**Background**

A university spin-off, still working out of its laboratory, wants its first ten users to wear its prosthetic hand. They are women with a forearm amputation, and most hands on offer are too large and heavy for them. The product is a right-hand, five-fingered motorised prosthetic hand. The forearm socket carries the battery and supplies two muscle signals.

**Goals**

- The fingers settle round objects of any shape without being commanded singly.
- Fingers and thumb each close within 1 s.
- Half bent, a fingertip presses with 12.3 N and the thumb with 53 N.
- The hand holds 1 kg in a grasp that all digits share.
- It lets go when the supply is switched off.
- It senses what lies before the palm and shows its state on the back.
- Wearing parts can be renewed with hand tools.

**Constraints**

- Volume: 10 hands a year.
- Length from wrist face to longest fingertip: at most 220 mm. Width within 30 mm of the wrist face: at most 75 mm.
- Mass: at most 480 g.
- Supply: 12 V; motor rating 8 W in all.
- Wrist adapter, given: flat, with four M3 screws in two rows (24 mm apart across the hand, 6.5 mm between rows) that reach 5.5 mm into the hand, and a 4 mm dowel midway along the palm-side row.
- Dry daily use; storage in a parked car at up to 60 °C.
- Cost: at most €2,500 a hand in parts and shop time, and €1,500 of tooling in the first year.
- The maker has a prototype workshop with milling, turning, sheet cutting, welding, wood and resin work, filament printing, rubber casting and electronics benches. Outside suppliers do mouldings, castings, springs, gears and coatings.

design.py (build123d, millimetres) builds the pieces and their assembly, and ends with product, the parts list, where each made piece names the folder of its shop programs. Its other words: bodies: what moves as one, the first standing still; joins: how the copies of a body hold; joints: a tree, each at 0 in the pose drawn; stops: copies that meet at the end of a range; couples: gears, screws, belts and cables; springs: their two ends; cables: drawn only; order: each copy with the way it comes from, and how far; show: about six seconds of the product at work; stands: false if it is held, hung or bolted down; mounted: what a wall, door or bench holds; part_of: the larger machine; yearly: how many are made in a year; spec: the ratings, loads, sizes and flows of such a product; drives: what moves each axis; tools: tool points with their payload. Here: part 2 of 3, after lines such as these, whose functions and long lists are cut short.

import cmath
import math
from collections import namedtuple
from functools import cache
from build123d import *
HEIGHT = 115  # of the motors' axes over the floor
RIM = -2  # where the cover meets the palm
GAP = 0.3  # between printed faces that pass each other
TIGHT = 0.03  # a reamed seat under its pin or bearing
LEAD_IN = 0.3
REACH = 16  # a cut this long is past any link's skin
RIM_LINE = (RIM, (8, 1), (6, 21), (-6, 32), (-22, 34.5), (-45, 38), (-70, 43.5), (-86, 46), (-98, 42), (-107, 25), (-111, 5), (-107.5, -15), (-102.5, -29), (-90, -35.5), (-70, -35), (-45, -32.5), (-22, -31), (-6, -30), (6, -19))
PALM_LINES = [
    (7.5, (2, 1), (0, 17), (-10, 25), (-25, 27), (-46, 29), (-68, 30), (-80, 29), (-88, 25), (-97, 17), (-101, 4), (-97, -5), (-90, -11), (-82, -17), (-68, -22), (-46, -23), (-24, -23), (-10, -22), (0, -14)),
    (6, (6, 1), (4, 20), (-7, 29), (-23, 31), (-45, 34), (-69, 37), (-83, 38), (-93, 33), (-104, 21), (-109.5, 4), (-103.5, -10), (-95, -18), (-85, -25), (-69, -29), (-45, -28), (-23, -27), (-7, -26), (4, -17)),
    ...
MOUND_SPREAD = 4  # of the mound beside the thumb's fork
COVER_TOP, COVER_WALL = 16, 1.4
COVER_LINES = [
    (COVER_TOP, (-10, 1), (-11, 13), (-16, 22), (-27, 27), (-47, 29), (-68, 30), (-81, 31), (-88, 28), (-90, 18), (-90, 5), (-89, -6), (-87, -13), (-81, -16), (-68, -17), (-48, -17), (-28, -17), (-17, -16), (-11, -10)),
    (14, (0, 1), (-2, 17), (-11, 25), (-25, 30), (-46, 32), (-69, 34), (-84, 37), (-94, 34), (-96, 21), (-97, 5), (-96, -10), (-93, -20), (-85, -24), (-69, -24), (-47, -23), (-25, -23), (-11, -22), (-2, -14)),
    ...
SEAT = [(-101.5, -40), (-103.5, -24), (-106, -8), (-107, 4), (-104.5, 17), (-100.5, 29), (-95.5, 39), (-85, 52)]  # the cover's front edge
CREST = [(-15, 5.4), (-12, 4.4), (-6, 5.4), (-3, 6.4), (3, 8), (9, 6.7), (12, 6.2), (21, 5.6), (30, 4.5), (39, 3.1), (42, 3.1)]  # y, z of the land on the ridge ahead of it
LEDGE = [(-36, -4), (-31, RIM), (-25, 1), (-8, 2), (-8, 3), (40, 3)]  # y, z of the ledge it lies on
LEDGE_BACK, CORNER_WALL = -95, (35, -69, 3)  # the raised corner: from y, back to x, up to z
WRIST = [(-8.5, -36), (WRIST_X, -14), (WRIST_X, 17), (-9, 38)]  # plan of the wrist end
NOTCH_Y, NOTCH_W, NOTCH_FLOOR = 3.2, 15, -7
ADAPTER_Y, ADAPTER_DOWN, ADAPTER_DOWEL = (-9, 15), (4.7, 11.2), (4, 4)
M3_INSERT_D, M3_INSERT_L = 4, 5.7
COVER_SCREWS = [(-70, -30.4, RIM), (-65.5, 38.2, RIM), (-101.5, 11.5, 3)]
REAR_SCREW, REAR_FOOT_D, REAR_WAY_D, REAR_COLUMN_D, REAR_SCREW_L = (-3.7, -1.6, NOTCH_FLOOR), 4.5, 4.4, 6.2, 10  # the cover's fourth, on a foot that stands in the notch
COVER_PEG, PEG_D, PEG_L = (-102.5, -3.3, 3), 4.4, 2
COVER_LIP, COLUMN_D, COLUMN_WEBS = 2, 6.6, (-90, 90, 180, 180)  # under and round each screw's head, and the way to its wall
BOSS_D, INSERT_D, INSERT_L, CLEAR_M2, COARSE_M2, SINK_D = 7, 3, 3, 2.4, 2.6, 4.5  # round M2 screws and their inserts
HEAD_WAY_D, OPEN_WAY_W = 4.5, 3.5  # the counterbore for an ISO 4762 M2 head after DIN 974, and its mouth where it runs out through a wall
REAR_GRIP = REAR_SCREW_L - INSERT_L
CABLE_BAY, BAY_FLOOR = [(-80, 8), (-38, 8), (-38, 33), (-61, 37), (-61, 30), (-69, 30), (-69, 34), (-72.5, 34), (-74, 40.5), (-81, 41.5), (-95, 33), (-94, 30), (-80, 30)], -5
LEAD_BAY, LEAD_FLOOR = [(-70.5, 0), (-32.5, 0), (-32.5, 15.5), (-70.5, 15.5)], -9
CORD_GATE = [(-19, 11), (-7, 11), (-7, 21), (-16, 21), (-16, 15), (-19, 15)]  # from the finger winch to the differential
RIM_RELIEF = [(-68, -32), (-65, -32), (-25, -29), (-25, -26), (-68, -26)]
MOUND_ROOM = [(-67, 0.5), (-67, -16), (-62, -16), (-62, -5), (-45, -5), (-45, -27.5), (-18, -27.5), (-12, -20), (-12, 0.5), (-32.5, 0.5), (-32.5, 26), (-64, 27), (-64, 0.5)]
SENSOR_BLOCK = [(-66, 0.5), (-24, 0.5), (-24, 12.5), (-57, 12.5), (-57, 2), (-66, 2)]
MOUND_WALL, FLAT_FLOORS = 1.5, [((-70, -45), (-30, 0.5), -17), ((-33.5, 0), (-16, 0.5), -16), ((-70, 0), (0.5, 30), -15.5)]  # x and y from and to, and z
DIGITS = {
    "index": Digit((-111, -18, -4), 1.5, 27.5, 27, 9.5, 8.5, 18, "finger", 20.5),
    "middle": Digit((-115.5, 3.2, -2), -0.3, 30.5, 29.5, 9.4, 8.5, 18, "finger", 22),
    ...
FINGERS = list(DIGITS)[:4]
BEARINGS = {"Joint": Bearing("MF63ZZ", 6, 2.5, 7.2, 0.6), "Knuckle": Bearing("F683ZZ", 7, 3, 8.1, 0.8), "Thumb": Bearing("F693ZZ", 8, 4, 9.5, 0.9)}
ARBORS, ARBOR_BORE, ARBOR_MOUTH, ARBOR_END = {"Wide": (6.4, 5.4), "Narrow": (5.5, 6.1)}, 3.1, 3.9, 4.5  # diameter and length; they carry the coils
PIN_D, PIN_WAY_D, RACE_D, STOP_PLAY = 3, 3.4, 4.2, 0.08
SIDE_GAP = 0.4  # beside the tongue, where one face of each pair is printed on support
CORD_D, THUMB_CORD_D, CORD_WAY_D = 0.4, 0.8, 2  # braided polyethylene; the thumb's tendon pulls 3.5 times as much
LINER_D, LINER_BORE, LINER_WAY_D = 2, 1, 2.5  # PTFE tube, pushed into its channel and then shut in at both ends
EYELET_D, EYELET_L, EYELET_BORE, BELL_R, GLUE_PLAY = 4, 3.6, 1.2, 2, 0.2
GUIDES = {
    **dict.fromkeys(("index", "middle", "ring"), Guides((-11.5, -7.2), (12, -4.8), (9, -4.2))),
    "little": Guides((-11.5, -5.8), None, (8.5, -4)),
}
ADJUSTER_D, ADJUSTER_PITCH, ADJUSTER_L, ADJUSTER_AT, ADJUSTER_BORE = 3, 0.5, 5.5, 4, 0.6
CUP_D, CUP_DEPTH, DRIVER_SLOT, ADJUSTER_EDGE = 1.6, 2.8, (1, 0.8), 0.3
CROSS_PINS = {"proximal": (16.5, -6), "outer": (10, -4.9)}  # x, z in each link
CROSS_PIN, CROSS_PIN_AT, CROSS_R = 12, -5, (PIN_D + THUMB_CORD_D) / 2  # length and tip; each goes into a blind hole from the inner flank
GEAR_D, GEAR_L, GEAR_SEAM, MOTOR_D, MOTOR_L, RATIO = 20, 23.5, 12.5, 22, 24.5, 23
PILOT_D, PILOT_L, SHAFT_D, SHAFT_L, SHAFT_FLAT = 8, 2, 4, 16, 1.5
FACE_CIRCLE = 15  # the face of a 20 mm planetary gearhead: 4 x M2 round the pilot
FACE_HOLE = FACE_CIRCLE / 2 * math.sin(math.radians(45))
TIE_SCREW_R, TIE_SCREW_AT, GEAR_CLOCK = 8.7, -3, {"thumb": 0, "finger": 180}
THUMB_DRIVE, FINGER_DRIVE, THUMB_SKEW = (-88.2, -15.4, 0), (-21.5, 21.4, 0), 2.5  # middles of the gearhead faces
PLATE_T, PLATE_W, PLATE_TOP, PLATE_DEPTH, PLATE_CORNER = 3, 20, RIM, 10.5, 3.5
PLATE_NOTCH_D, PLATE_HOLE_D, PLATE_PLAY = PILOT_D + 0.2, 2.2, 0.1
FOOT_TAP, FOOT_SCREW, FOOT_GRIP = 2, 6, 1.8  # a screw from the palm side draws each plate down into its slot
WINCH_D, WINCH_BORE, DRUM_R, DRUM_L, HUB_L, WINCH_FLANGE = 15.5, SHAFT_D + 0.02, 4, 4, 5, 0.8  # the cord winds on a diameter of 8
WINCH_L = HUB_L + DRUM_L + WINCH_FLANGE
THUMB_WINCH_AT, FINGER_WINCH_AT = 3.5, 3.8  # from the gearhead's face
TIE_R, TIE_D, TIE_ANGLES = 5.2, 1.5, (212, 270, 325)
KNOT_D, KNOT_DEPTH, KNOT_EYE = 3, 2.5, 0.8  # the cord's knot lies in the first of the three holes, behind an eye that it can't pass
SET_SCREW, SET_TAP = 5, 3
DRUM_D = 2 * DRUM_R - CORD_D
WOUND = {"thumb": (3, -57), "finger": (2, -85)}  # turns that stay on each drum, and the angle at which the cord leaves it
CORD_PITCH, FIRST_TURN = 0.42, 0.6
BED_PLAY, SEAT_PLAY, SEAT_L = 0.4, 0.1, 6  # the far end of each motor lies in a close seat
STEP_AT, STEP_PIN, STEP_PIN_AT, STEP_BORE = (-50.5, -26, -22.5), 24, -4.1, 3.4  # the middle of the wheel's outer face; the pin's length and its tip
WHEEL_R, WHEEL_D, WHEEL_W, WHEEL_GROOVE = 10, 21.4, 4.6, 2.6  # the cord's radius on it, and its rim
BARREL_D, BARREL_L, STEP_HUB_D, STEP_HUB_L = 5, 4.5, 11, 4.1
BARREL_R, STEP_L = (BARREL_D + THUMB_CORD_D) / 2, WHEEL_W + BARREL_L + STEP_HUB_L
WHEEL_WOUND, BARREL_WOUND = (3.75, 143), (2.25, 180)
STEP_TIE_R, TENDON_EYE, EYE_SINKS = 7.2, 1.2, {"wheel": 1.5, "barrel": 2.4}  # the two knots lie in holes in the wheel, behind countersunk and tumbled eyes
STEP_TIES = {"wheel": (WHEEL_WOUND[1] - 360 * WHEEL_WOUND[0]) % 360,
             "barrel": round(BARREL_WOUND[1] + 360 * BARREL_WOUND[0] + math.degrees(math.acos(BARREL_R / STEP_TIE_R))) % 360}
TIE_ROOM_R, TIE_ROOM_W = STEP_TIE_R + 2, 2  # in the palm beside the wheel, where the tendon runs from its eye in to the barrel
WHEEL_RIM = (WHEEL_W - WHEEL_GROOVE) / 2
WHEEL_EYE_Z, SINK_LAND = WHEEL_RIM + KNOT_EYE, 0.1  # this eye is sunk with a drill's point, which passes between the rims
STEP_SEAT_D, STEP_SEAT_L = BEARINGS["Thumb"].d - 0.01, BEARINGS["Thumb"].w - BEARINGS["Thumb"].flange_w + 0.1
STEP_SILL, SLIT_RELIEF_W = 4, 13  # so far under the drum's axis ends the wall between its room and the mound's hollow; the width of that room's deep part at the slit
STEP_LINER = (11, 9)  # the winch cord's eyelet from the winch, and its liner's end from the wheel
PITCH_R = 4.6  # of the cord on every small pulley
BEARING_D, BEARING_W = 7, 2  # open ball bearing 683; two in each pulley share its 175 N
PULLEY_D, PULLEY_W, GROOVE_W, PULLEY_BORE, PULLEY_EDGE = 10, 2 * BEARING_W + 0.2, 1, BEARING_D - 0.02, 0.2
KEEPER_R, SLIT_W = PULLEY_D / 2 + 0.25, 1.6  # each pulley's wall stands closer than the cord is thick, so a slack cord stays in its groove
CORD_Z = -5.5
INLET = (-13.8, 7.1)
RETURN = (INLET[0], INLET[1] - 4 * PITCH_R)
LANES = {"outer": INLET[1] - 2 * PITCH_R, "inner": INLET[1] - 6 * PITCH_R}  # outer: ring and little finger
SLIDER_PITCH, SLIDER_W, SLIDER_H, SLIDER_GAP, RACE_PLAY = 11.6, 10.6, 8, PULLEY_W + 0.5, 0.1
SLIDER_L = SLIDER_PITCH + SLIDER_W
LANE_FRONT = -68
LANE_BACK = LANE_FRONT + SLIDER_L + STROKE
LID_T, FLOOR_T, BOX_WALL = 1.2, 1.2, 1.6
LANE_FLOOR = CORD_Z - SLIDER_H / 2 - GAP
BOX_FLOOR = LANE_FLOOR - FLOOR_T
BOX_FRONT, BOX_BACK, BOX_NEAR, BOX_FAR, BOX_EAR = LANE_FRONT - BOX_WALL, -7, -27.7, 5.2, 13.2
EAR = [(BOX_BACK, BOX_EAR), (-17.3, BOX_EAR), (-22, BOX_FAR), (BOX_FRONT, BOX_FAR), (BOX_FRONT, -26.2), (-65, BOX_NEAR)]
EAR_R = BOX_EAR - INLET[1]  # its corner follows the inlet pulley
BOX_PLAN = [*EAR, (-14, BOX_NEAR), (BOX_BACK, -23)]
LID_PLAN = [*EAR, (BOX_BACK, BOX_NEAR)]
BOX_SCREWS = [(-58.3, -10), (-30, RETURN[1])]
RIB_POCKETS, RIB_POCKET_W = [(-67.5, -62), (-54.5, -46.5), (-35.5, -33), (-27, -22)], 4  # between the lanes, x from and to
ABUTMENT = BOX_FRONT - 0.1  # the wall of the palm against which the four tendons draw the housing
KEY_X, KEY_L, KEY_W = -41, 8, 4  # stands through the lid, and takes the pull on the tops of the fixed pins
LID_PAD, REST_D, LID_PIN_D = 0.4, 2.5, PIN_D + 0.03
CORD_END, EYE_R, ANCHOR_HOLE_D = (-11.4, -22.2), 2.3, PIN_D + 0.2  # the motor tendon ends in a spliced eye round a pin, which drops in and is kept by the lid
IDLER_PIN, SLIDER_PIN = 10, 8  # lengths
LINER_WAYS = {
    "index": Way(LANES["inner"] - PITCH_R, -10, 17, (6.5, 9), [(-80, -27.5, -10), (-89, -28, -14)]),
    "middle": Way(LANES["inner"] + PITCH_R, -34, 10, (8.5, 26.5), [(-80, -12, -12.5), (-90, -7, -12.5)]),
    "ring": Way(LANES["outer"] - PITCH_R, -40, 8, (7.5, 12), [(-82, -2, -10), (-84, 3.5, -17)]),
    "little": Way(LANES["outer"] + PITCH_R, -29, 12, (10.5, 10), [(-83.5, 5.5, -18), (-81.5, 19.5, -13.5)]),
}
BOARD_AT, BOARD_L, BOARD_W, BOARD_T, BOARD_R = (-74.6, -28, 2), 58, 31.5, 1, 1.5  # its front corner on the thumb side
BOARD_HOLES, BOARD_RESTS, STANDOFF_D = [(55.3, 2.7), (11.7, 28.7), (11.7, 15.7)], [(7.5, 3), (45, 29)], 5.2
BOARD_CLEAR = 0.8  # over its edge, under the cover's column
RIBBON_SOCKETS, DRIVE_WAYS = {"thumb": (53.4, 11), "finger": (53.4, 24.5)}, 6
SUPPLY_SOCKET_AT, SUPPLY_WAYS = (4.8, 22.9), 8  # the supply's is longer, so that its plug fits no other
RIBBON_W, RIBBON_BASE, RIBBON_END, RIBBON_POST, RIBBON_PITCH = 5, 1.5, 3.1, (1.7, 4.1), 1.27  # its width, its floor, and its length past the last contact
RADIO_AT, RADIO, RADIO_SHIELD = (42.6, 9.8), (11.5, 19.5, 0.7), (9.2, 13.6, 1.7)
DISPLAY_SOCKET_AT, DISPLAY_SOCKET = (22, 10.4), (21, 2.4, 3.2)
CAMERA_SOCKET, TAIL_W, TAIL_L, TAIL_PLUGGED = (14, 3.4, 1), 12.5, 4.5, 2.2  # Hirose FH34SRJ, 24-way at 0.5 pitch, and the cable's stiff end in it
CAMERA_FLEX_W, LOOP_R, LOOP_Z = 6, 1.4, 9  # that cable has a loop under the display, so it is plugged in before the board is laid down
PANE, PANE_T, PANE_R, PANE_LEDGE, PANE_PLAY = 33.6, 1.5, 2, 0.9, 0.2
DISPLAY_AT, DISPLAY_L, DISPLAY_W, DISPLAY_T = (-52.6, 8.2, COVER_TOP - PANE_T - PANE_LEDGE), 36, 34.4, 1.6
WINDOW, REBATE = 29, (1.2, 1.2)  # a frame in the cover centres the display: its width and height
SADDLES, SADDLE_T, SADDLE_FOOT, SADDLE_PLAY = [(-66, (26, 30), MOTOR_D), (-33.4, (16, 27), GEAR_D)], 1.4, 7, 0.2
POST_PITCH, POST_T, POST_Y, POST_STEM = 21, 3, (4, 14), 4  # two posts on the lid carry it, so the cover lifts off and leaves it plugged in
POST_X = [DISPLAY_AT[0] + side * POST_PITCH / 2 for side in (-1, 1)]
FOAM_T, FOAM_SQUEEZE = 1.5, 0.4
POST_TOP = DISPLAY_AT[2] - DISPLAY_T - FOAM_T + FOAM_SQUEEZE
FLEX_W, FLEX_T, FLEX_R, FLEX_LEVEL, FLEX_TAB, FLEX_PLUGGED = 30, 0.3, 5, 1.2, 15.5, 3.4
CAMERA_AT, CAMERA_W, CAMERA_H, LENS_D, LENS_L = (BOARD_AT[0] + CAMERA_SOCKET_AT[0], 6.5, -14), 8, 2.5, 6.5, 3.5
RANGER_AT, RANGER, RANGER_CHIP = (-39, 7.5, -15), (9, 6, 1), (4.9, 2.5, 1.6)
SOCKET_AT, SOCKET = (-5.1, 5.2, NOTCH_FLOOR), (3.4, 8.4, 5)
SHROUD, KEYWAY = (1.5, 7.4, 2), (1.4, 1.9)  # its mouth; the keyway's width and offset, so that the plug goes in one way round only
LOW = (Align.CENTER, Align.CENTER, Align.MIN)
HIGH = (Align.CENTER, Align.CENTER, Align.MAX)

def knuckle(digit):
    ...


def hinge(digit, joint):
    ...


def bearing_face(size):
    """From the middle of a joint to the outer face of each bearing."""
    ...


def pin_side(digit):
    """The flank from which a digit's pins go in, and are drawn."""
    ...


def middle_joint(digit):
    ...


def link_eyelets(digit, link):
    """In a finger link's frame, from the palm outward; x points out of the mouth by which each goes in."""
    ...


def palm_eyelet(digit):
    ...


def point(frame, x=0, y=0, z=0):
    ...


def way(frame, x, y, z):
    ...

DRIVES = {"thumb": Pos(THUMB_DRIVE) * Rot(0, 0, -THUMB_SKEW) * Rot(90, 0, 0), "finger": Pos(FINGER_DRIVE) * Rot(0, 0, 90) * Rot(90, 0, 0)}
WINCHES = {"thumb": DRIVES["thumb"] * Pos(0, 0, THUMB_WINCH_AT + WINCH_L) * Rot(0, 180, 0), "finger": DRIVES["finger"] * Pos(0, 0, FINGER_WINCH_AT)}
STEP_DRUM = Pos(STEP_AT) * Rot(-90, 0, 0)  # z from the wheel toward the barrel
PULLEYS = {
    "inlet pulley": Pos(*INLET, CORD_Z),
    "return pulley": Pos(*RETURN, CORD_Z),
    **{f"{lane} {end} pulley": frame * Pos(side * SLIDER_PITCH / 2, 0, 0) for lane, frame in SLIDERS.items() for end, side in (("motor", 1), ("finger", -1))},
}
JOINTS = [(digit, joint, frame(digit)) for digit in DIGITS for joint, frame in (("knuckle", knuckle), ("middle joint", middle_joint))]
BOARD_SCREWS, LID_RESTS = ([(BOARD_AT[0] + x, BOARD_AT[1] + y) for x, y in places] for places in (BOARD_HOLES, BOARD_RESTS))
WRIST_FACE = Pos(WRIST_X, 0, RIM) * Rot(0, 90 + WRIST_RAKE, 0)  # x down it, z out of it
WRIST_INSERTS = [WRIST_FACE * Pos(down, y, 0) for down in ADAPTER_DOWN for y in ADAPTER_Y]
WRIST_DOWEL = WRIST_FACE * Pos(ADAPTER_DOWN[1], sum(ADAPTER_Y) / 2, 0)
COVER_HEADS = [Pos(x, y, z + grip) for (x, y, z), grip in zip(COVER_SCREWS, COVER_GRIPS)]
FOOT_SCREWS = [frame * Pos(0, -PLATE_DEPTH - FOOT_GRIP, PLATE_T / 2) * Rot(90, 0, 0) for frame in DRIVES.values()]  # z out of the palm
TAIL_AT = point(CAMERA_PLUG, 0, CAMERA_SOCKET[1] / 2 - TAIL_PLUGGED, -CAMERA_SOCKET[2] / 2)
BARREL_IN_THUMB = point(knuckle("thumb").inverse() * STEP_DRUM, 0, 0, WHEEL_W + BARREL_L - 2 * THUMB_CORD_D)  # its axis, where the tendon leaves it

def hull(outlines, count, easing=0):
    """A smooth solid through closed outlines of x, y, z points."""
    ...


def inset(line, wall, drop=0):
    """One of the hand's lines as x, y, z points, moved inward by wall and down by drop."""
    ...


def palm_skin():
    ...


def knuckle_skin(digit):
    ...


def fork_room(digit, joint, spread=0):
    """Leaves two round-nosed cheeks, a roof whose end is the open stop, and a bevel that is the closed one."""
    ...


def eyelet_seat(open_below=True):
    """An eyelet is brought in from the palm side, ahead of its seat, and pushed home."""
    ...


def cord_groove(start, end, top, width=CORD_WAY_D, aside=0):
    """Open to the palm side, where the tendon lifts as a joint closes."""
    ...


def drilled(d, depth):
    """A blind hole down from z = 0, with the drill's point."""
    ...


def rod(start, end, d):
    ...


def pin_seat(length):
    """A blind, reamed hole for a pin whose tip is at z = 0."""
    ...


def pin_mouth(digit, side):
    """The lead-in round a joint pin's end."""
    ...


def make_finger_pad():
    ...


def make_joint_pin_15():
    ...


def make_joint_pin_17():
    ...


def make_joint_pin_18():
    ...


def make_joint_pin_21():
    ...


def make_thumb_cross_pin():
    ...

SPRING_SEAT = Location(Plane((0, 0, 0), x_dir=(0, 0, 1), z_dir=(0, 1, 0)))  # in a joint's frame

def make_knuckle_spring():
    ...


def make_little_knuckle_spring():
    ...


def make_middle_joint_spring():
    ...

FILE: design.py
def arbor(kind):
    """Its ends are chamfered to clear the bearings' shields, and countersunk to catch the pin."""
    d, length = ARBORS[kind]
    with BuildPart() as sleeve:
        Cylinder(d / 2, length)
        chamfer(sleeve.edges().filter_by(GeomType.CIRCLE), (d - ARBOR_END) / 2)
        with Locations(Pos(0, 0, length / 2), Rot(180, 0, 0) * Pos(0, 0, length / 2)):
            CounterSinkHole(ARBOR_BORE / 2, ARBOR_MOUTH / 2, counter_sink_angle=90)
    return sleeve.part


def make_wide_spring_arbor():
    return arbor("Wide")


def make_narrow_spring_arbor():
    return arbor("Narrow")


def make_tendon_adjuster():
    """Its slotted top is at z = 0; the knot lies in the cup under the slot."""
    with BuildPart() as screw:
        Cylinder(ADJUSTER_D / 2, ADJUSTER_L, align=HIGH)
        chamfer(screw.edges().filter_by(GeomType.CIRCLE), ADJUSTER_EDGE)
        Cylinder(ADJUSTER_BORE / 2, ADJUSTER_L, align=HIGH, mode=Mode.SUBTRACT)
        add(drilled(CUP_D, CUP_DEPTH), mode=Mode.SUBTRACT)
        Box(2 * ADJUSTER_D, *DRIVER_SLOT, align=HIGH, mode=Mode.SUBTRACT)
    return screw.part


# ================================================================ tendon liners
def wound_through(drive):
    """Degrees of cord that lie on a drum with the hand open."""
    turns, leaves = WOUND[drive]
    return 360 * turns + TIE_ANGLES[0] - leaves - 30


def on_drum(drive, degrees):
    """The cord's place and heading on a drum, so many degrees after its first turn begins."""
    frame = WINCHES[drive] * Rot(0, 0, WOUND[drive][1] + wound_through(drive) - degrees) * Pos(DRUM_R, 0, HUB_L + FIRST_TURN + CORD_PITCH * degrees / 360)
    return point(frame), way(frame, 0, -1, 0)


def on_wheel(degrees):
    """The winch cord's place and heading on the step drum's wheel, so many degrees after it has met it."""
    frame = STEP_DRUM * Rot(0, 0, WHEEL_WOUND[1] - degrees) * Pos(WHEEL_R, 0, WHEEL_EYE_Z + CORD_PITCH * (WHEEL_WOUND[0] - degrees / 360))
    return point(frame), way(frame, 0, -1, 0)


def on_barrel(degrees):
    """The thumb tendon's place and heading on the barrel, so many degrees before it leaves it."""
    turns, leaves = BARREL_WOUND
    frame = STEP_DRUM * Rot(0, 0, leaves + degrees) * Pos(BARREL_R, 0, WHEEL_W + FIRST_TURN + 2 * CORD_PITCH * (turns - degrees / 360))
    return point(frame), way(frame, 0, -1, 0)


@cache
def liner_path(digit):
    """A finger's runs from the differential's wall to the eyelet in the palm, the thumb's from the eyelet at its winch to a shoulder at the step drum."""
    behind, ahead = point(palm_eyelet(digit), -EYELET_L / 2), way(palm_eyelet(digit), 1, 0, 0)
    if digit == "thumb":
        meets, heading = on_wheel(0)
        end = meets - heading * STEP_LINER[1]
        reach = (end - behind).length / 3
        return Edge.make_bezier(behind, behind - ahead * reach, end - heading * reach, end)
    y, _, _, leads, poles = LINER_WAYS[digit]
    return Edge.make_bezier((ABUTMENT, y, CORD_Z), (ABUTMENT - leads[0], y, CORD_Z), *poles, behind - ahead * leads[1], behind)


def liner(digit):
    path = liner_path(digit)
    with BuildPart() as tube:
        with BuildSketch(Plane(path @ 0, z_dir=path % 0)):
            Circle(LINER_D / 2)
            Circle(LINER_BORE / 2, mode=Mode.SUBTRACT)
        sweep(path=path)
    return tube.part


def liner_channel(digit):
    path = liner_path(digit)
    whole = Wire([Edge.make_line(path @ 0 - (path % 0) * GAP, path @ 0), path, Edge.make_line(path @ 1, path @ 1 + (path % 1) * GAP)])
    with BuildPart() as channel:
        with BuildSketch(Plane(whole @ 0, z_dir=whole % 0)):
            Circle(LINER_WAY_D / 2)
        sweep(path=whole)
    return channel.part


# ================================================================ palm and cover
def cover_room(play=0):
    """All that lies behind the cover's front edge and over the rim, the ledge and the raised corner."""
    seat = [(x + play, y) for x, y in SEAT]
    y, x, z = CORNER_WALL
    with BuildPart() as room:
        with BuildSketch(Plane.XY.offset(RIM)):
            with BuildLine():
                Spline(*seat)
                Polyline(seat[-1], (20, seat[-1][1]), (20, seat[0][1]), seat[0])
            make_face()
        extrude(amount=20)
        with BuildSketch(Plane.XZ.offset(-y + play)) as corner:
            Polygon((-120, -10), (x + play, -10), (x + play, z + play), (-120, z + play), align=None)
            fillet(corner.vertices().group_by(Axis.X)[-1].sort_by(Axis.Y)[-1], z - RIM - 0.5)
        extrude(amount=-20, mode=Mode.SUBTRACT)
        with BuildSketch(Plane.YZ.offset(LEDGE_BACK + play)):
            ledge = [(y - play, z + (play if z < LEDGE[-1][1] else 0)) for y, z in LEDGE]
            Polygon((ledge[0][0], -10), (ledge[-1][0], -10), *ledge[::-1], align=None)
        extrude(amount=-20, mode=Mode.SUBTRACT)
    return room.part


def past_wrist(wall=0):
    with BuildPart() as beyond:
        with BuildSketch():
            Polygon((20, WRIST[0][1]), (20, WRIST[-1][1]), *((x - wall, y) for x, y in WRIST[::-1]), align=None)
        extrude(amount=30, both=True)
    return beyond.part


def plate_outline(play=0):
    half, depth = PLATE_W / 2 + play, PLATE_DEPTH
    return [(-half, PLATE_TOP), (-half, PLATE_CORNER - depth), (PLATE_CORNER - half, -depth), (half - PLATE_CORNER, -depth), (half, PLATE_CORNER - depth), (half, PLATE_TOP)]


@cache
def drive_bed(winch_room):
    """A drive drops into it from above, with its plate and winding pulley on."""
    tail = -GEAR_L - MOTOR_L
    steps = [(MOTOR_D + 2 * (SEAT_PLAY - BED_PLAY), tail - 1, tail + SEAT_L), (MOTOR_D, tail + SEAT_L, -GEAR_L + 0.5), (GEAR_D, -GEAR_L + 0.5, 0), (WINCH_D + 0.6, 0, winch_room)]
    if winch_room < SHAFT_L:
        steps.append((SHAFT_D + 0.6, winch_room, SHAFT_L + 0.7))
    with BuildPart() as bed:
        for d, start, end in steps:
            with BuildSketch(Plane.XY.offset(start)):
                Circle(d / 2 + BED_PLAY)
                Rectangle(d + 2 * BED_PLAY, REACH, align=(Align.CENTER, Align.MIN))
            extrude(amount=end - start)
        with BuildSketch():
            slot = plate_outline(PLATE_PLAY)
            Polygon(*slot[1:-1], (slot[-1][0], REACH), (slot[0][0], REACH), align=None)
        extrude(amount=PLATE_T + 2 * PLATE_PLAY)
    return bed.part


def box_outline(plan):
    with BuildSketch() as outline:
        Polygon(*plan, align=None)
        fillet(outline.vertices().sort_by_distance(EAR[1])[0], EAR_R)
    return outline.sketch


def step_drum_room():
    """The step drum drops into it from above; a boss in each wall touches a bearing's inner ring only."""
    flange = BEARINGS["Thumb"].flange_w
    with BuildPart() as room:
        for d, start, end in ((WHEEL_D, -flange - SIDE_GAP, WHEEL_W + SIDE_GAP), (2 * TIE_ROOM_R, WHEEL_W, WHEEL_W + TIE_ROOM_W), (STEP_HUB_D, WHEEL_W, STEP_L + flange + SIDE_GAP)):
            with BuildSketch(Plane.XY.offset(start)):
                Circle(d / 2 + GAP)
                Rectangle(d + 2 * GAP, REACH, align=(Align.CENTER, Align.MAX))
            extrude(amount=end - start)
        # where the tendon's slit meets it, the room beside the wheel is as deep as the wheel's own
        with BuildSketch(Plane.XY.offset(WHEEL_W)):
            Circle(WHEEL_D / 2 + GAP)
            Rectangle(SLIT_RELIEF_W, 2 * WHEEL_D, mode=Mode.INTERSECT)
        extrude(amount=TIE_ROOM_W)
        # beside barrel and hub it opens into the mound's hollow, over a sill
        with Locations((0, STEP_SILL, WHEEL_W)):
            Box(STEP_HUB_D / 2 + GAP, REACH, STEP_L - WHEEL_W + flange + SIDE_GAP, align=(Align.MIN, Align.MAX, Align.MIN))
        with Locations(Pos(0, 0, STEP_L + flange + RACE_PLAY), Rot(180, 0, 0) * Pos(0, 0, flange + RACE_PLAY)):
            Cone(RACE_D / 2, RACE_D / 2 + 1, 1, align=LOW, mode=Mode.SUBTRACT)
        # its pin goes in from the mound's inner flank, into a blind hole
        with Locations((0, 0, STEP_PIN_AT)):
            add(pin_seat(STEP_PIN))
    return room.part


def thumb_slit():
    """In the thumb's frame: the fan that its tendon sweeps between barrel and fork."""
    (x, z), leaves = CROSS_PINS["proximal"], BARREL_IN_THUMB.Z - BARREL_R
    with BuildPart() as slit:
        with BuildSketch(Plane.XZ.offset(-BARREL_IN_THUMB.Y / 2)):
            Polygon((BARREL_IN_THUMB.X, leaves + CORD_WAY_D), (BARREL_IN_THUMB.X, leaves - CORD_WAY_D / 2), (z + CROSS_R, -x - CORD_WAY_D / 2), (0, z + CROSS_R - CORD_WAY_D / 2), align=None)
        extrude(amount=CORD_WAY_D, both=True)
    return slit.part


def mound_room():
    """The hollow under differential and finger drive; a block stays for the sensors, and a buttress under each screw."""
    with BuildPart() as room:
        with BuildSketch():
            Polygon(*MOUND_ROOM, align=None)
            Polygon(*SENSOR_BLOCK, align=None, mode=Mode.SUBTRACT)
            with Locations(*BOX_SCREWS):
                Circle(BOSS_D / 2, mode=Mode.SUBTRACT)
                Rectangle(BOSS_D, SENSOR_BLOCK[0][1] - RETURN[1], align=(Align.CENTER, Align.MIN), mode=Mode.SUBTRACT)
        extrude(amount=-3 * REACH)
        for (x0, x1), (y0, y1), z in FLAT_FLOORS:
            with Locations((x0, y0, z)):
                Box(x1 - x0, y1 - y0, 2 * REACH, align=(Align.MIN, Align.MIN, Align.MAX), mode=Mode.SUBTRACT)
        add(hull([inset(line, MOUND_WALL, -MOUND_WALL) for line in PALM_LINES[4:]], 16, 1), mode=Mode.INTERSECT)
    return room.part


def make_palm():
    with BuildPart() as palm:
        add(palm_skin())
        for digit in FINGERS:
            add(knuckle_skin(digit).moved(knuckle(digit)))
        add(past_wrist(), mode=Mode.SUBTRACT)
        with Locations(WRIST_FACE):
            Box(3 * REACH, 5 * REACH, REACH, align=LOW, mode=Mode.SUBTRACT)
        add(cover_room(), mode=Mode.SUBTRACT)
        with BuildSketch(Plane.YZ):
            Polygon(*CREST, (CREST[-1][0], REACH), (CREST[0][0], REACH), align=None)
        extrude(amount=-8 * REACH, mode=Mode.SUBTRACT)
        # five forks, and the ways by which the two inner pins pass their neighbours; the middle finger's is drawn with the ring finger off
        for digit in DIGITS:
            add(fork_room(digit, "knuckle", MOUND_SPREAD if digit == "thumb" else 0).moved(knuckle(digit)), mode=Mode.SUBTRACT)
        for digit in ("middle", "ring"):
            add(rod(point(knuckle(digit), 0, -DIGITS[digit].half, 0), point(knuckle(digit), 0, -3 * REACH, 0), PIN_WAY_D), mode=Mode.SUBTRACT)
        add([pin_mouth(digit, pin_side(digit)).moved(knuckle(digit)) for digit in ("index", "little", "thumb")], mode=Mode.SUBTRACT)
        with Locations(knuckle("little") * Pos(0, DIGITS["little"].half - LEAD_IN, 0) * Rot(-90, 0, 0)):
            Cylinder(PIN_WAY_D / 2, 3, align=LOW, mode=Mode.SUBTRACT)  # the reamer's run-out
        # beds of the two drives
        add(drive_bed(SHAFT_L + 0.8).moved(DRIVES["thumb"]), mode=Mode.SUBTRACT)
        add(drive_bed(FINGER_WINCH_AT + WINCH_L + 0.7).moved(DRIVES["finger"]), mode=Mode.SUBTRACT)
        with Locations(*FOOT_SCREWS):
            Cylinder(CLEAR_M2 / 2, 2 * FOOT_SCREW, mode=Mode.SUBTRACT)
            Cylinder(HEAD_WAY_D / 2, REACH / 2, align=LOW, mode=Mode.SUBTRACT)
        # the differential's bay, and rooms beside it for cord and leads
        with BuildSketch(Plane.XY.offset(BOX_FLOOR)):
            add(box_outline(BOX_PLAN))
            offset(amount=GAP, kind=Kind.INTERSECTION)
            with Locations((ABUTMENT, 0)):
                Rectangle(REACH, 4 * REACH, align=(Align.MAX, Align.CENTER), mode=Mode.SUBTRACT)
        extrude(amount=REACH, mode=Mode.SUBTRACT)
        with BuildSketch(Plane.XY.offset(LEAD_FLOOR)):
            Polygon(*LEAD_BAY, align=None)
            Polygon(*CORD_GATE, align=None)
        extrude(amount=REACH, mode=Mode.SUBTRACT)
        with BuildSketch(Plane.XY.offset(BAY_FLOOR)):
            Polygon(*CABLE_BAY, align=None)
            Polygon(*RIM_RELIEF, align=None)
            with Locations(COVER_SCREWS[0][:2]):
                Circle(BOSS_D / 2, mode=Mode.SUBTRACT)
                Rectangle(BOSS_D, BOSS_D, align=(Align.CENTER, Align.MAX), mode=Mode.SUBTRACT)
        extrude(amount=REACH, mode=Mode.SUBTRACT)
        with Locations((BOX_BACK / 2, NOTCH_Y, NOTCH_FLOOR)):
            Box(2 - BOX_BACK, NOTCH_W, REACH, align=LOW, mode=Mode.SUBTRACT)
        add(mound_room(), mode=Mode.SUBTRACT)
        # the tendons' ways
        for digit in DIGITS:
            add(liner_channel(digit), mode=Mode.SUBTRACT)
            add(eyelet_seat(digit != "thumb").moved(palm_eyelet(digit)), mode=Mode.SUBTRACT)
        for digit in FINGERS:
            x, z = GUIDES[digit].palm
            add(cord_groove(x + EYELET_L / 2 + 1, 0, z + CORD_WAY_D, EYELET_D + 2 * GLUE_PLAY).moved(knuckle(digit)), mode=Mode.SUBTRACT)
        add(step_drum_room().moved(STEP_DRUM), mode=Mode.SUBTRACT)
        add(rod(liner_path("thumb") @ 1, on_wheel(0)[0], LINER_WAY_D - LINER_BORE), mode=Mode.SUBTRACT)
        add(thumb_slit().moved(knuckle("thumb")), mode=Mode.SUBTRACT)
        # camera and distance sensor look out of the palm
        with Locations(CAMERA_AT):
            Box(CAMERA_W + GAP, CAMERA_W + GAP, REACH, align=LOW, mode=Mode.SUBTRACT)
            Cylinder((LENS_D + GAP) / 2, REACH, align=HIGH, mode=Mode.SUBTRACT)
        with Locations(RANGER_AT):
            Box(RANGER[0] + GAP, RANGER[1] + GAP, REACH, align=LOW, mode=Mode.SUBTRACT)
            Box(RANGER_CHIP[0] + 1.4, RANGER_CHIP[1] + 1.4, REACH, align=HIGH, mode=Mode.SUBTRACT)
        # holes for the inserts and the cover's peg
        with Locations(*COVER_SCREWS, REAR_SCREW, *((x, y, BOX_FLOOR) for x, y in BOX_SCREWS)):
            Cylinder(INSERT_D / 2, INSERT_L + 1.5, align=HIGH, mode=Mode.SUBTRACT)
        with Locations(COVER_PEG):
            Cylinder(PEG_D / 2, PEG_L + 0.2, align=HIGH, mode=Mode.SUBTRACT)
            with Locations((0, 0, -PEG_L - 0.2)):
                Cone(CLEAR_M2 / 2, PEG_D / 2, 1, align=HIGH, mode=Mode.SUBTRACT)
        with Locations(*WRIST_INSERTS):
            Cylinder(M3_INSERT_D / 2, M3_INSERT_L + 1.5, align=HIGH, mode=Mode.SUBTRACT)
        with Locations(WRIST_DOWEL):
            add(drilled(*ADAPTER_DOWEL), mode=Mode.SUBTRACT)
    return palm.part

def make_cover():
    # a shell over drives, board and display
    with BuildPart() as hollow:
        add(hull([inset(COVER_LINES[0], 0.3, COVER_WALL), inset(COVER_LINES[1], 0.8, 1.2), inset(COVER_LINES[2], 1.4, 0.6), inset(COVER_LINES[3], COVER_WALL), inset(RIM_LINE, COVER_WALL, 2)], 16))
        add(past_wrist(COVER_WALL), mode=Mode.SUBTRACT)
        with BuildSketch():
            with BuildLine():
                front = Spline(*[(x + GAP + COVER_WALL, y) for x, y in SEAT])
                Polyline(front @ 1, (-120, SEAT[-1][1]), (-120, SEAT[0][1]), front @ 0)
            make_face()
        extrude(amount=REACH, both=True, mode=Mode.SUBTRACT)
        # columns for the screws and the peg, each run into the nearest wall; the first is stepped over the board's edge
        with BuildSketch():
            for at, toward in zip((*COVER_SCREWS, COVER_PEG), COLUMN_WEBS):
                with Locations(at[:2]):
                    Circle(COLUMN_D / 2)
                    Rectangle(COLUMN_D, COLUMN_D, rotation=toward, align=(Align.MIN, Align.CENTER))
        extrude(amount=REACH, both=True, mode=Mode.SUBTRACT)
        with Locations((COVER_SCREWS[0][0], BOARD_AT[1] - GAP, BOARD_AT[2] + BOARD_T + BOARD_CLEAR)):
            Box(BOSS_D, BOSS_D / 2, BOSS_D, align=(Align.CENTER, Align.MIN, Align.MAX))
        with BuildSketch(Plane.XY.offset(RIM + GAP)):
            with Locations(REAR_SCREW[:2]):
                Circle(REAR_COLUMN_D / 2)
                Rectangle(REAR_COLUMN_D, REAR_COLUMN_D, align=(Align.MIN, Align.CENTER))
        extrude(amount=2 * REACH, mode=Mode.SUBTRACT)
        # the display's frame, which opens out downward and leaves a gap for the flat cable
        width, height = REBATE
        with Locations(Pos(DISPLAY_AT) * Pos(0, 0, -height)):
            Box(DISPLAY_L + 2 * (width + GAP), DISPLAY_W + 2 * (width + GAP), REACH, align=LOW, mode=Mode.SUBTRACT)
        with BuildSketch(Plane.XY.offset(DISPLAY_AT[2])):
            with Locations(DISPLAY_AT[:2]):
                Rectangle(DISPLAY_L + GAP, DISPLAY_W + GAP)
        extrude(amount=-height, taper=-20)
        with Locations(Pos(DISPLAY_AT) * Pos(0, -DISPLAY_W / 2, 0)):
            Box(FLEX_W + 2, 4 * width, height, align=HIGH)
        for x, (near, far), d in SADDLES:
            with BuildSketch(Plane.YZ.offset(x)):
                with Locations((near, SADDLE_FOOT)):
                    Rectangle(far - near, REACH, align=(Align.MIN, Align.MIN))
                with Locations(FINGER_DRIVE[1:]):
                    Circle(d / 2 + SADDLE_PLAY, mode=Mode.SUBTRACT)
            extrude(amount=SADDLE_T / 2, both=True, mode=Mode.SUBTRACT)
    with BuildPart() as cover:
        add(hull([inset(line, 0) for line in COVER_LINES[:-1]] + [inset(RIM_LINE, 0, 1)], 16))
        add(cover_room(GAP), mode=Mode.INTERSECT)
        add(past_wrist(), mode=Mode.SUBTRACT)
        add(hollow.part, mode=Mode.SUBTRACT)
        with Locations(DRIVES["thumb"] * Pos(0, 0, -GEAR_L - MOTOR_L / 2)):
            Cylinder(MOTOR_D / 2 + GAP, MOTOR_L + 1, mode=Mode.SUBTRACT)
        with Locations(COVER_PEG):
            Cylinder(PEG_D / 2 - GAP, PEG_L, align=HIGH)
        chamfer(cover.edges(Select.LAST).sort_by(Axis.Z)[0], LEAD_IN)
        with Locations(REAR_SCREW):
            Cylinder(REAR_FOOT_D / 2, REAR_GRIP, align=LOW)
            Cylinder(COARSE_M2 / 2, REAR_GRIP, align=LOW, mode=Mode.SUBTRACT)
            with Locations((0, 0, REAR_GRIP)):
                Cylinder(REAR_WAY_D / 2, REACH, align=LOW, mode=Mode.SUBTRACT)
        with Locations(*COVER_SCREWS):
            Cylinder(COARSE_M2 / 2, REACH, align=LOW, mode=Mode.SUBTRACT)
        with Locations(*COVER_HEADS):
            Cylinder(HEAD_WAY_D / 2, REACH, align=LOW, mode=Mode.SUBTRACT)
        # the screw on the little finger's side stands too near the edge for a wall: its way is open to the outside
        with Locations(COVER_HEADS[1]):
            Box(OPEN_WAY_W, COLUMN_D, REACH, align=(Align.CENTER, Align.MIN, Align.MIN), mode=Mode.SUBTRACT)
        # the display's window, and the rebate for its pane
        with BuildSketch(Plane.XY.offset(DISPLAY_AT[2] - 0.5)):
            with Locations(DISPLAY_AT[:2]):
                RectangleRounded(WINDOW, WINDOW, 1)
        extrude(amount=REACH, mode=Mode.SUBTRACT)
        with BuildSketch(Plane.XY.offset(COVER_TOP - PANE_T)):
            with Locations(DISPLAY_AT[:2]):
                RectangleRounded(PANE + 2 * PANE_PLAY, PANE + 2 * PANE_PLAY, PANE_R + PANE_PLAY)
        extrude(amount=REACH, mode=Mode.SUBTRACT)
    return cover.part


def make_display_pane():
    with BuildPart() as pane:
        with BuildSketch():
            RectangleRounded(PANE, PANE, PANE_R)
        extrude(amount=PANE_T)
    return pane.part


# ================================================================ drives
def make_motor_plate():
    with BuildPart() as plate:
        with BuildSketch():
            Polygon(*plate_outline(), align=None)
            Circle(PLATE_NOTCH_D / 2, mode=Mode.SUBTRACT)
        extrude(amount=PLATE_T)
        with Locations((FACE_HOLE, -FACE_HOLE, PLATE_T), (-FACE_HOLE, -FACE_HOLE, PLATE_T)):
            CounterSinkHole(PLATE_HOLE_D / 2, SINK_D / 2, counter_sink_angle=90)
        add(rod((0, 0, PLATE_T / 2), (0, -REACH, PLATE_T / 2), FOOT_TAP), mode=Mode.SUBTRACT)
    return plate.part


def make_winding_pulley():
    r, drum, bore = WINCH_D / 2, DRUM_D / 2, WINCH_BORE / 2
    with BuildPart() as pulley:
        with BuildSketch(Plane.XZ):
            Polygon((bore + LEAD_IN, 0), (r - LEAD_IN, 0), (r, LEAD_IN), (r, HUB_L), (drum, HUB_L), (drum, HUB_L + DRUM_L), (r, HUB_L + DRUM_L), (r, WINCH_L),
                    (bore, WINCH_L), (bore, LEAD_IN), align=None)
        revolve(axis=Axis.Z)
        add(rod((0, 0, HUB_L / 2), (0, r + 1, HUB_L / 2), SET_TAP), mode=Mode.SUBTRACT)
        for angle in TIE_ANGLES[1:]:
            with PolarLocations(TIE_R, 1, angle):
                Cylinder(TIE_D / 2, HUB_L, align=LOW, mode=Mode.SUBTRACT)
        with PolarLocations(TIE_R, 1, TIE_ANGLES[0]):
            Cylinder(KNOT_EYE / 2, HUB_L, align=LOW, mode=Mode.SUBTRACT)
            Cylinder(KNOT_D / 2, KNOT_DEPTH, align=LOW, mode=Mode.SUBTRACT)
            with Locations((0, 0, KNOT_DEPTH)):
                Cone(KNOT_D / 2, 0, 0.3 * KNOT_D, align=LOW, mode=Mode.SUBTRACT)
    return pulley.part


def make_step_drum():
    seat, depth, root, rim = STEP_SEAT_D / 2, STEP_SEAT_L, WHEEL_R - CORD_D / 2, WHEEL_RIM
    with BuildPart() as drum:
        with BuildSketch(Plane.XZ):
            Polygon((seat + PULLEY_EDGE, 0), (WHEEL_D / 2, 0), (WHEEL_D / 2, rim), (root, rim), (root, WHEEL_W - rim), (WHEEL_D / 2, WHEEL_W - rim), (WHEEL_D / 2, WHEEL_W),
                    (BARREL_D / 2, WHEEL_W), (BARREL_D / 2, WHEEL_W + BARREL_L), (STEP_HUB_D / 2, WHEEL_W + BARREL_L), (STEP_HUB_D / 2, STEP_L),
                    (seat + PULLEY_EDGE, STEP_L), (seat, STEP_L - PULLEY_EDGE), (seat, STEP_L - depth), (STEP_BORE / 2, STEP_L - depth),
                    (STEP_BORE / 2, depth), (seat, depth), (seat, PULLEY_EDGE), align=None)
        revolve(axis=Axis.Z)
        # a hole for each knot: the winch cord's has an eye out to the groove, the tendon's one through to the barrel
        for angle in STEP_TIES.values():
            with PolarLocations(STEP_TIE_R, 1, angle), Locations(Rot(180, 0, 0)):
                add(drilled(KNOT_D, KNOT_DEPTH), mode=Mode.SUBTRACT)
        with Locations(Rot(0, 0, STEP_TIES["barrel"]) * Pos(STEP_TIE_R, 0, WHEEL_W)):
            CounterSinkHole(TENDON_EYE / 2, EYE_SINKS["barrel"] / 2, WHEEL_W, 90)
        with Locations(Rot(0, 0, STEP_TIES["wheel"]) * Pos(root, 0, WHEEL_EYE_Z) * Rot(0, 90, 0)):
            Cylinder(KNOT_EYE / 2, root - STEP_TIE_R, align=HIGH, mode=Mode.SUBTRACT)
            add(drilled(EYE_SINKS["wheel"], SINK_LAND), mode=Mode.SUBTRACT)
    return drum.part


def make_gearhead():
    with BuildPart() as case:
        Cylinder(GEAR_D / 2, GEAR_L, align=HIGH)
        Cylinder(PILOT_D / 2, PILOT_L, align=LOW)
        with BuildSketch(Plane.XY.offset(-GEAR_SEAM)):
            Circle(GEAR_D / 2)
            Circle(GEAR_D / 2 - 0.2, mode=Mode.SUBTRACT)
        extrude(amount=0.3, mode=Mode.SUBTRACT)
        # three tie screws, sunk into the front edge
        with PolarLocations(TIE_SCREW_R, 3, TIE_SCREW_AT):
            Cylinder(1.7, 1.6, align=HIGH, mode=Mode.SUBTRACT)
        with Locations((0, 0, -0.3)), PolarLocations(TIE_SCREW_R, 3, TIE_SCREW_AT):
            Cylinder(1.2, 1.3, align=HIGH)
            Box(0.4, 2.4, 0.5, align=HIGH, mode=Mode.SUBTRACT)
        with PolarLocations(FACE_CIRCLE / 2, 4, 45):
            Cylinder(1, 4, align=HIGH, mode=Mode.SUBTRACT)
        with Locations((0, 0, PILOT_L)):
            Cylinder(SHAFT_D / 2 + 0.02, PILOT_L + 6, align=HIGH, mode=Mode.SUBTRACT)
    return case.part


def make_motor():
    with BuildPart() as motor:
        with Locations((0, 0, -GEAR_L)):
            Cylinder(MOTOR_D / 2, MOTOR_L, align=HIGH)
        chamfer(motor.edges().filter_by(GeomType.CIRCLE), 0.4)
    return motor.part


def make_output_shaft():
    with BuildPart() as shaft:
        with Locations((0, 0, SHAFT_L)):
            Cylinder(SHAFT_D / 2, SHAFT_L + 5.9, align=HIGH)
        chamfer(shaft.edges().sort_by(Axis.Z)[-1], 0.3)
        with Locations((0, SHAFT_FLAT + 1, PILOT_L + 2)):
            Box(SHAFT_D, 2, SHAFT_L, align=LOW, mode=Mode.SUBTRACT)
    return shaft.part


# ================================================================ differential
def make_differential_housing():
    top, race = -LID_T, CORD_Z - BEARING_W
    with BuildPart() as housing:
        with BuildSketch(Plane.XY.offset(BOX_FLOOR)):
            add(box_outline(BOX_PLAN))
        extrude(amount=top - BOX_FLOOR)
        # a lane for each slider, whose ends are the stops, and pockets in the rib between them
        with BuildSketch(Plane.XY.offset(LANE_FLOOR)):
            with Locations(*(((LANE_FRONT + LANE_BACK) / 2, y) for y in LANES.values())):
                SlotOverall(LANE_BACK - LANE_FRONT, SLIDER_W + 2 * GAP)
            with Locations(*((LANE_FRONT, y) for y in LANES.values())):
                Rectangle(SLIDER_L, SLIDER_W + 2 * GAP, align=(Align.MIN, Align.CENTER))
            for start, end in RIB_POCKETS:
                with Locations(((start + end) / 2, RETURN[1])):
                    RectangleRounded(end - start, RIB_POCKET_W, 1)
        extrude(amount=REACH, mode=Mode.SUBTRACT)
        with Locations((KEY_X, RETURN[1], top)):
            Box(KEY_L, KEY_W, LID_T, align=LOW)
        # the fixed pulleys' pockets, each with a boss for the inner rings
        with Locations((*INLET, race - SIDE_GAP), (*RETURN, race - SIDE_GAP)):
            Cylinder(KEEPER_R, REACH, align=LOW, mode=Mode.SUBTRACT)
            Cylinder(RACE_D / 2 + 0.1, SIDE_GAP, align=LOW)
        # the cords are laid into open slits: from the winch, from pockets to lanes, and out to the fingers
        with BuildSketch(Plane.XY.offset(CORD_Z - SLIT_W / 2)):
            with Locations((INLET[0] + KEEPER_R - 0.2, INLET[1])):
                Rectangle(1.5 * SLIT_W, REACH, align=(Align.MAX, Align.MIN))
            with Locations(*((INLET[0], y) for y in (INLET[1] - PITCH_R, RETURN[1] + PITCH_R, RETURN[1] - PITCH_R))):
                Rectangle(REACH / 2, SLIT_W, align=(Align.MAX, Align.CENTER))
            with Locations(*((LANE_FRONT, exit.y) for exit in LINER_WAYS.values())):
                Rectangle(2 * BOX_WALL + 2, LINER_BORE)
        extrude(amount=REACH, mode=Mode.SUBTRACT)
        # the motor tendon's eye is pushed into a mouth, and the pin drops through it into a blind hole
        with BuildSketch(Plane.XY.offset(CORD_Z)):
            with Locations(CORD_END):
                Circle(EYE_R)
            Polygon((CORD_END[0], CORD_END[1] + EYE_R), (LANE_BACK - 6, CORD_END[1] + EYE_R), (LANE_BACK - 6, LANES["inner"] - SLIDER_W / 2), (CORD_END[0], CORD_END[1] - EYE_R), align=None)
        extrude(amount=SLIT_W / 2, both=True, mode=Mode.SUBTRACT)
        with Locations((*CORD_END, CORD_Z - SLIDER_PIN / 2)):
            Cylinder(ANCHOR_HOLE_D / 2, REACH, align=LOW, mode=Mode.SUBTRACT)
        with Locations(INLET, RETURN):
            Cylinder((PIN_D - TIGHT) / 2, 2 * REACH, mode=Mode.SUBTRACT)
        with Locations(*BOX_SCREWS):
            Cylinder(CLEAR_M2 / 2, 2 * REACH, mode=Mode.SUBTRACT)
    return housing.part


def make_differential_lid():
    with BuildPart() as lid:
        with BuildSketch():
            add(box_outline(LID_PLAN))
        extrude(amount=-LID_T)
        with Locations(*BOARD_SCREWS):
            Cylinder(STANDOFF_D / 2, BOARD_AT[2], align=LOW)
            Cylinder(INSERT_D / 2, REACH, mode=Mode.SUBTRACT)
        with Locations(*LID_RESTS):
            Cylinder(REST_D / 2, BOARD_AT[2], align=LOW)
        for x in POST_X:
            with BuildSketch(Plane.YZ.offset(x)):
                near, far = POST_Y
                knee = POST_TOP - 1 - (far - near - POST_STEM)
                Polygon((near, -LID_T), (near + POST_STEM, -LID_T), (near + POST_STEM, knee), (far, POST_TOP - 1), (far, POST_TOP), (near, POST_TOP), align=None)
            extrude(amount=POST_T / 2, both=True)
        with Locations(*BOX_SCREWS):
            Cylinder(BOSS_D / 2 - 0.5, LID_PAD, align=LOW)
        with Locations(*((x, y, LID_PAD) for x, y in BOX_SCREWS)):
            CounterSinkHole(CLEAR_M2 / 2, SINK_D / 2, counter_sink_angle=90)
        with Locations(INLET, RETURN):
            Cylinder(LID_PIN_D / 2, REACH, mode=Mode.SUBTRACT)
        # the key's window, close at its rear edge only
        with Locations((KEY_X - GAP / 2, RETURN[1])):
            Box(KEY_L + GAP, KEY_W + 2 * GAP, REACH, mode=Mode.SUBTRACT)
    return lid.part


def make_slider():
    with BuildPart() as slider:
        with BuildSketch():
            SlotOverall(SLIDER_L, SLIDER_W)
        extrude(amount=SLIDER_H / 2, both=True)
        with BuildSketch():
            for side in (1, -1):
                with Locations((side * SLIDER_PITCH / 2, 0)):
                    Circle(KEEPER_R)
                with Locations((side * (3 + SLIDER_L / 2), 0)):
                    Rectangle(SLIDER_L, SLIDER_W + 2)
        extrude(amount=SLIDER_GAP / 2, both=True, mode=Mode.SUBTRACT)
        with Locations((SLIDER_PITCH / 2, 0), (-SLIDER_PITCH / 2, 0)):
            # bosses that touch the inner rings only
            Cylinder(RACE_D / 2, SLIDER_H)
            Cylinder(RACE_D / 2, 2 * BEARING_W + RACE_PLAY, mode=Mode.SUBTRACT)
            Cylinder((PIN_D - TIGHT) / 2, REACH, mode=Mode.SUBTRACT)
    return slider.part


def make_tendon_pulley():
    root = PITCH_R - CORD_D / 2
    with BuildPart() as pulley:
        with BuildSketch(Plane.XZ):
            with Locations((PULLEY_D / 4, 0)):
                Rectangle(PULLEY_D / 2, PULLEY_W)
            with Locations((root + 2, 0)):
                SlotOverall(4, GROOVE_W, mode=Mode.SUBTRACT)
        revolve(axis=Axis.Z)
        Cylinder(PULLEY_BORE / 2, PULLEY_W, mode=Mode.SUBTRACT)
        chamfer(pulley.edges().filter_by(GeomType.CIRCLE).group_by(Axis.Z)[-1].sort_by(SortBy.RADIUS)[0], PULLEY_EDGE)
    return pulley.part


# ================================================================ electronics
def make_main_board():
    with BuildPart() as board:
        with BuildSketch():
            RectangleRounded(BOARD_L, BOARD_W, BOARD_R, align=(Align.MIN, Align.MIN))
            with Locations(*BOARD_HOLES):
                Circle(1.1, mode=Mode.SUBTRACT)
        extrude(amount=BOARD_T)
    return board.part


def picoflex(ways):
    length, (post, height) = (ways - 1) * RIBBON_PITCH + 2 * RIBBON_END, RIBBON_POST
    with BuildPart() as socket:
        Box(RIBBON_W, length, RIBBON_BASE, align=LOW)
        with GridLocations(0, length - post, 1, 2):
            Box(RIBBON_W, post, height, align=LOW)
        with GridLocations(0, RIBBON_PITCH, 1, ways):
            Box(1.6, 0.4, height - 0.5, align=LOW)
            Box(RIBBON_W + 2, 0.5, 0.3, align=LOW)
    return socket.part


def make_ribbon_socket():
    return picoflex(DRIVE_WAYS)


def make_supply_socket():
    return picoflex(SUPPLY_WAYS)


def make_display_socket():
    with BuildPart() as socket:
        Box(*DISPLAY_SOCKET, align=LOW)
        with Locations((0, -DISPLAY_SOCKET[1] / 2, 0)), GridLocations(1, 0, 15, 1):
            Box(0.4, 1.8, 0.3, align=LOW)
        with Locations((0, 0, 0.8)):
            Box(FLEX_TAB + 0.2, FLEX_T + 0.04, DISPLAY_SOCKET[2], align=LOW, mode=Mode.SUBTRACT)
    return socket.part


def make_radio_carrier():
    with BuildPart() as carrier:
        Box(*RADIO, align=LOW)
    return carrier.part


def make_radio_shield():
    with BuildPart() as shield:
        with Locations((0, (RADIO[1] - RADIO_SHIELD[1]) / 2 - 1, RADIO[2])):
            Box(*RADIO_SHIELD, align=LOW)
        fillet(shield.edges().group_by(Axis.Z)[-1], 0.3)
    return shield.part


def make_display():
    socket_y = BOARD_AT[1] + DISPLAY_SOCKET_AT[1] - DISPLAY_AT[1]
    with BuildPart() as display:
        Box(DISPLAY_L, DISPLAY_W, DISPLAY_T, align=HIGH)
        # its flat cable, bent down into the board's socket
        with BuildSketch(Plane.YZ):
            with Locations((socket_y + FLEX_R, -FLEX_LEVEL - FLEX_R)):
                Circle(FLEX_R + FLEX_T / 2)
                Circle(FLEX_R - FLEX_T / 2, mode=Mode.SUBTRACT)
                Rectangle(REACH, REACH, align=(Align.MAX, Align.MIN), mode=Mode.INTERSECT)
            with Locations((socket_y + FLEX_R, -FLEX_LEVEL)):
                Rectangle(2 * FLEX_R, FLEX_T, align=(Align.MIN, Align.CENTER))
        extrude(amount=FLEX_W / 2, both=True)
        with Locations((0, socket_y, -FLEX_LEVEL - FLEX_R)):
            Box(FLEX_TAB, FLEX_T, FLEX_PLUGGED, align=HIGH)
    return display.part


def make_display_pad():
    with BuildPart() as foam:
        Box(POST_T, POST_Y[1] - POST_Y[0], FOAM_T, align=LOW)
    return foam.part


def make_camera():
    with BuildPart() as camera:
        Box(CAMERA_W, CAMERA_W, CAMERA_H, align=LOW)
        Cylinder(LENS_D / 2, LENS_L, align=HIGH)
        with Locations((0, 0, -LENS_L)):
            Cone(1.8, 0.8, 0.6, align=LOW, mode=Mode.SUBTRACT)
    return camera.part


def make_camera_socket():
    """It hangs under the board, its mouth toward +y."""
    _, depth, height = CAMERA_SOCKET
    with BuildPart() as socket:
        Box(*CAMERA_SOCKET, align=HIGH)
        with Locations((0, depth / 2, -height / 2)):
            Box(TAIL_W + 0.1, 2 * TAIL_PLUGGED, FLEX_T + 0.04, mode=Mode.SUBTRACT)
    return socket.part


def make_camera_cable():
    """From the floor of the socket's slot: the stiff end, then up, over and down to the camera."""
    camera, loop = CAMERA_AT[2] + CAMERA_H - TAIL_AT.Z, LOOP_Z - TAIL_AT.Z
    with BuildPart() as cable:
        Box(TAIL_W, TAIL_L, FLEX_T, align=(Align.CENTER, Align.MIN, Align.CENTER))
        with BuildSketch(Plane.YZ):
            with BuildLine():
                bend = JernArc((TAIL_L, 0), (1, 0), LOOP_R, 90)
                rise = Line(bend @ 1, (TAIL_L + LOOP_R, loop))
                arch = JernArc(rise @ 1, (0, 1), LOOP_R, -180)
                Line(arch @ 1, (TAIL_L + 3 * LOOP_R, camera))
            trace(line_width=FLEX_T)
        extrude(amount=CAMERA_FLEX_W / 2, both=True)
    return cable.part


def make_distance_sensor():
    with BuildPart() as sensor:
        Box(*RANGER, align=LOW)
        Box(*RANGER_CHIP, align=HIGH)
    return sensor.part


def make_wrist_socket():
    with BuildPart() as socket:
        Box(*SOCKET, align=LOW)
        with Locations((SOCKET[0] / 2, 0, SOCKET[2] / 2)):
            depth, _, height = SHROUD
            mouth = (Align.MAX, Align.CENTER, Align.CENTER)
            Box(*SHROUD, align=mouth, mode=Mode.SUBTRACT)
            with Locations((0, KEYWAY[1], height / 2)):
                Box(depth, KEYWAY[0], height, align=mouth, mode=Mode.SUBTRACT)
            with GridLocations(0, RIBBON_PITCH, 1, 6):
                Box(2 * depth, 0.6, 0.6, align=mouth, mode=Mode.SUBTRACT)
    return socket.part


# ================================================================ standard parts
def ring(bore, outside, width):
    with BuildPart() as part:
        Cylinder(outside / 2, width)
        Cylinder(bore / 2, width, mode=Mode.SUBTRACT)
    return part.part


def inner_ring(width):
    return ring(PIN_D, RACE_D, width)


def outer_ring(d, width):
    return ring(RACE_D + 0.05, d, width)


def flanged_ring(size):
    with BuildPart() as part:
        add(outer_ring(size.d, size.w))
        with Locations((0, 0, (size.w - size.flange_w) / 2)):
            add(ring(size.d - 0.5, size.flange_d, size.flange_w))
    return part.part


def dowel(d, length):
    """ISO 2338"""
    with BuildPart() as pin:
        Cylinder(d / 2, length, align=LOW)
        chamfer(pin.edges().filter_by(GeomType.CIRCLE), d / 10)
    return pin.part


def make_cord_eyelet():
    with BuildPart() as eyelet:
        with BuildSketch():
            with Locations((0, EYELET_BORE / 2 + BELL_R)):
                Circle(BELL_R)
            Rectangle(EYELET_L, EYELET_D, mode=Mode.INTERSECT)
        revolve(axis=Axis.X)
    return eyelet.part


def insert(d, length):
    with BuildPart() as part:
        Cylinder((d + 1) / 2, length, align=HIGH)
        Cylinder(d / 2, length, align=HIGH, mode=Mode.SUBTRACT)
    return part.part


def hex_key(flats, depth):
    with BuildPart() as key:
        with BuildSketch():
            RegularPolygon(flats / 2, 6, major_radius=False)
        extrude(amount=-depth)
    return key.part


def cap_screw(length):
    """ISO 4762 M2"""
    with BuildPart() as screw:
        Cylinder(1.9, 2, align=LOW)
        Cylinder(1, length, align=HIGH)
        with Locations((0, 0, 2)):
            add(hex_key(1.5, 1.1), mode=Mode.SUBTRACT)
    return screw.part


def countersunk_screw(length):
    """ISO 10642 M2"""
    with BuildPart() as screw:
        Cone(1, 2.24, 1.24, align=HIGH)
        Cylinder(1, length, align=HIGH)
        add(hex_key(1.3, 0.9), mode=Mode.SUBTRACT)
    return screw.part


def make_set_screw():
    """ISO 4026 M3"""
    with BuildPart() as screw:
        Cylinder(SET_TAP / 2, SET_SCREW, align=HIGH)
        add(hex_key(1.5, 1.5), mode=Mode.SUBTRACT)
    return screw.part


# ================================================================ assembly
HAND = Pos(0, 0, HEIGHT)
LUGS = {kind: [frame * Pos(0, side * (bearing_face(hinge(digit, joint)) - size.w / 2), 0) * Rot(-90 * side, 0, 0)
               for digit, joint, frame in JOINTS if hinge(digit, joint).bearing == kind for side in (1, -1)] for kind, size in BEARINGS.items()}
STEP_SUNK = BEARINGS["Thumb"].w / 2 - BEARINGS["Thumb"].flange_w
STEP_BEARINGS = [STEP_DRUM * Pos(0, 0, STEP_SUNK) * Rot(180, 0, 0), STEP_DRUM * Pos(0, 0, STEP_L - STEP_SUNK)]
PULLEY_BEARINGS = [frame * Pos(0, 0, side * BEARING_W / 2) for frame in PULLEYS.values() for side in (-1, 1)]
COILS = [(hinge(digit, joint).spring, frame * SPRING_SEAT) for digit, joint, frame in JOINTS]
LINKS = {"proximal": knuckle, "outer": middle_joint}
EYELETS = [("palm", palm_eyelet(digit)) for digit in DIGITS] + [
    (f"{digit} {link}", frame(digit) * at) for digit in FINGERS for link, frame in LINKS.items() for at in link_eyelets(digit, link)]
ADJUSTERS = [middle_joint(digit) * Pos(DIGITS[digit].anchor, 0, ADJUSTER_AT) for digit in FINGERS]
PLATE_SCREWS = [frame * Pos(side * FACE_HOLE, -FACE_HOLE, PLATE_T) for frame in DRIVES.values() for side in (1, -1)]
SEATS = [Pos(p) for p in (*COVER_SCREWS, REAR_SCREW)] + [Pos(x, y, BOX_FLOOR) for x, y in BOX_SCREWS] + [Pos(x, y, BOARD_AT[2]) for x, y in BOARD_SCREWS]


def pins(length):
    return [frame * Pos(0, pin_side(digit) * length / 2, 0) * Rot(90 * pin_side(digit), 0, 0) for digit, _, frame in JOINTS if DIGITS[digit].pin == length]


if __name__ == "__main__":
    gearhead, motor, shaft, plate, winch = make_gearhead(), make_motor(), make_output_shaft(), make_motor_plate(), make_winding_pulley()
    slider, pulley, finger_pad, eyelet, adjuster = make_slider(), make_tendon_pulley(), make_finger_pad(), make_cord_eyelet(), make_tendon_adjuster()
    inner, outer, set_screw, foam = inner_ring(BEARING_W), outer_ring(BEARING_D, BEARING_W), make_set_screw(), make_display_pad()
    joint_inner, flanged = {kind: inner_ring(size.w) for kind, size in BEARINGS.items()}, {kind: flanged_ring(size) for kind, size in BEARINGS.items()}
    spring = {"Knuckle": make_knuckle_spring(), "Little knuckle": make_little_knuckle_spring(), "Middle joint": make_middle_joint_spring()}
    wide_arbor, narrow_arbor, thumb_pin = make_wide_spring_arbor(), make_narrow_spring_arbor(), make_thumb_cross_pin()
    pin = {15: make_joint_pin_15(), 17: make_joint_pin_17(), 18: make_joint_pin_18(), 21: make_joint_pin_21()}
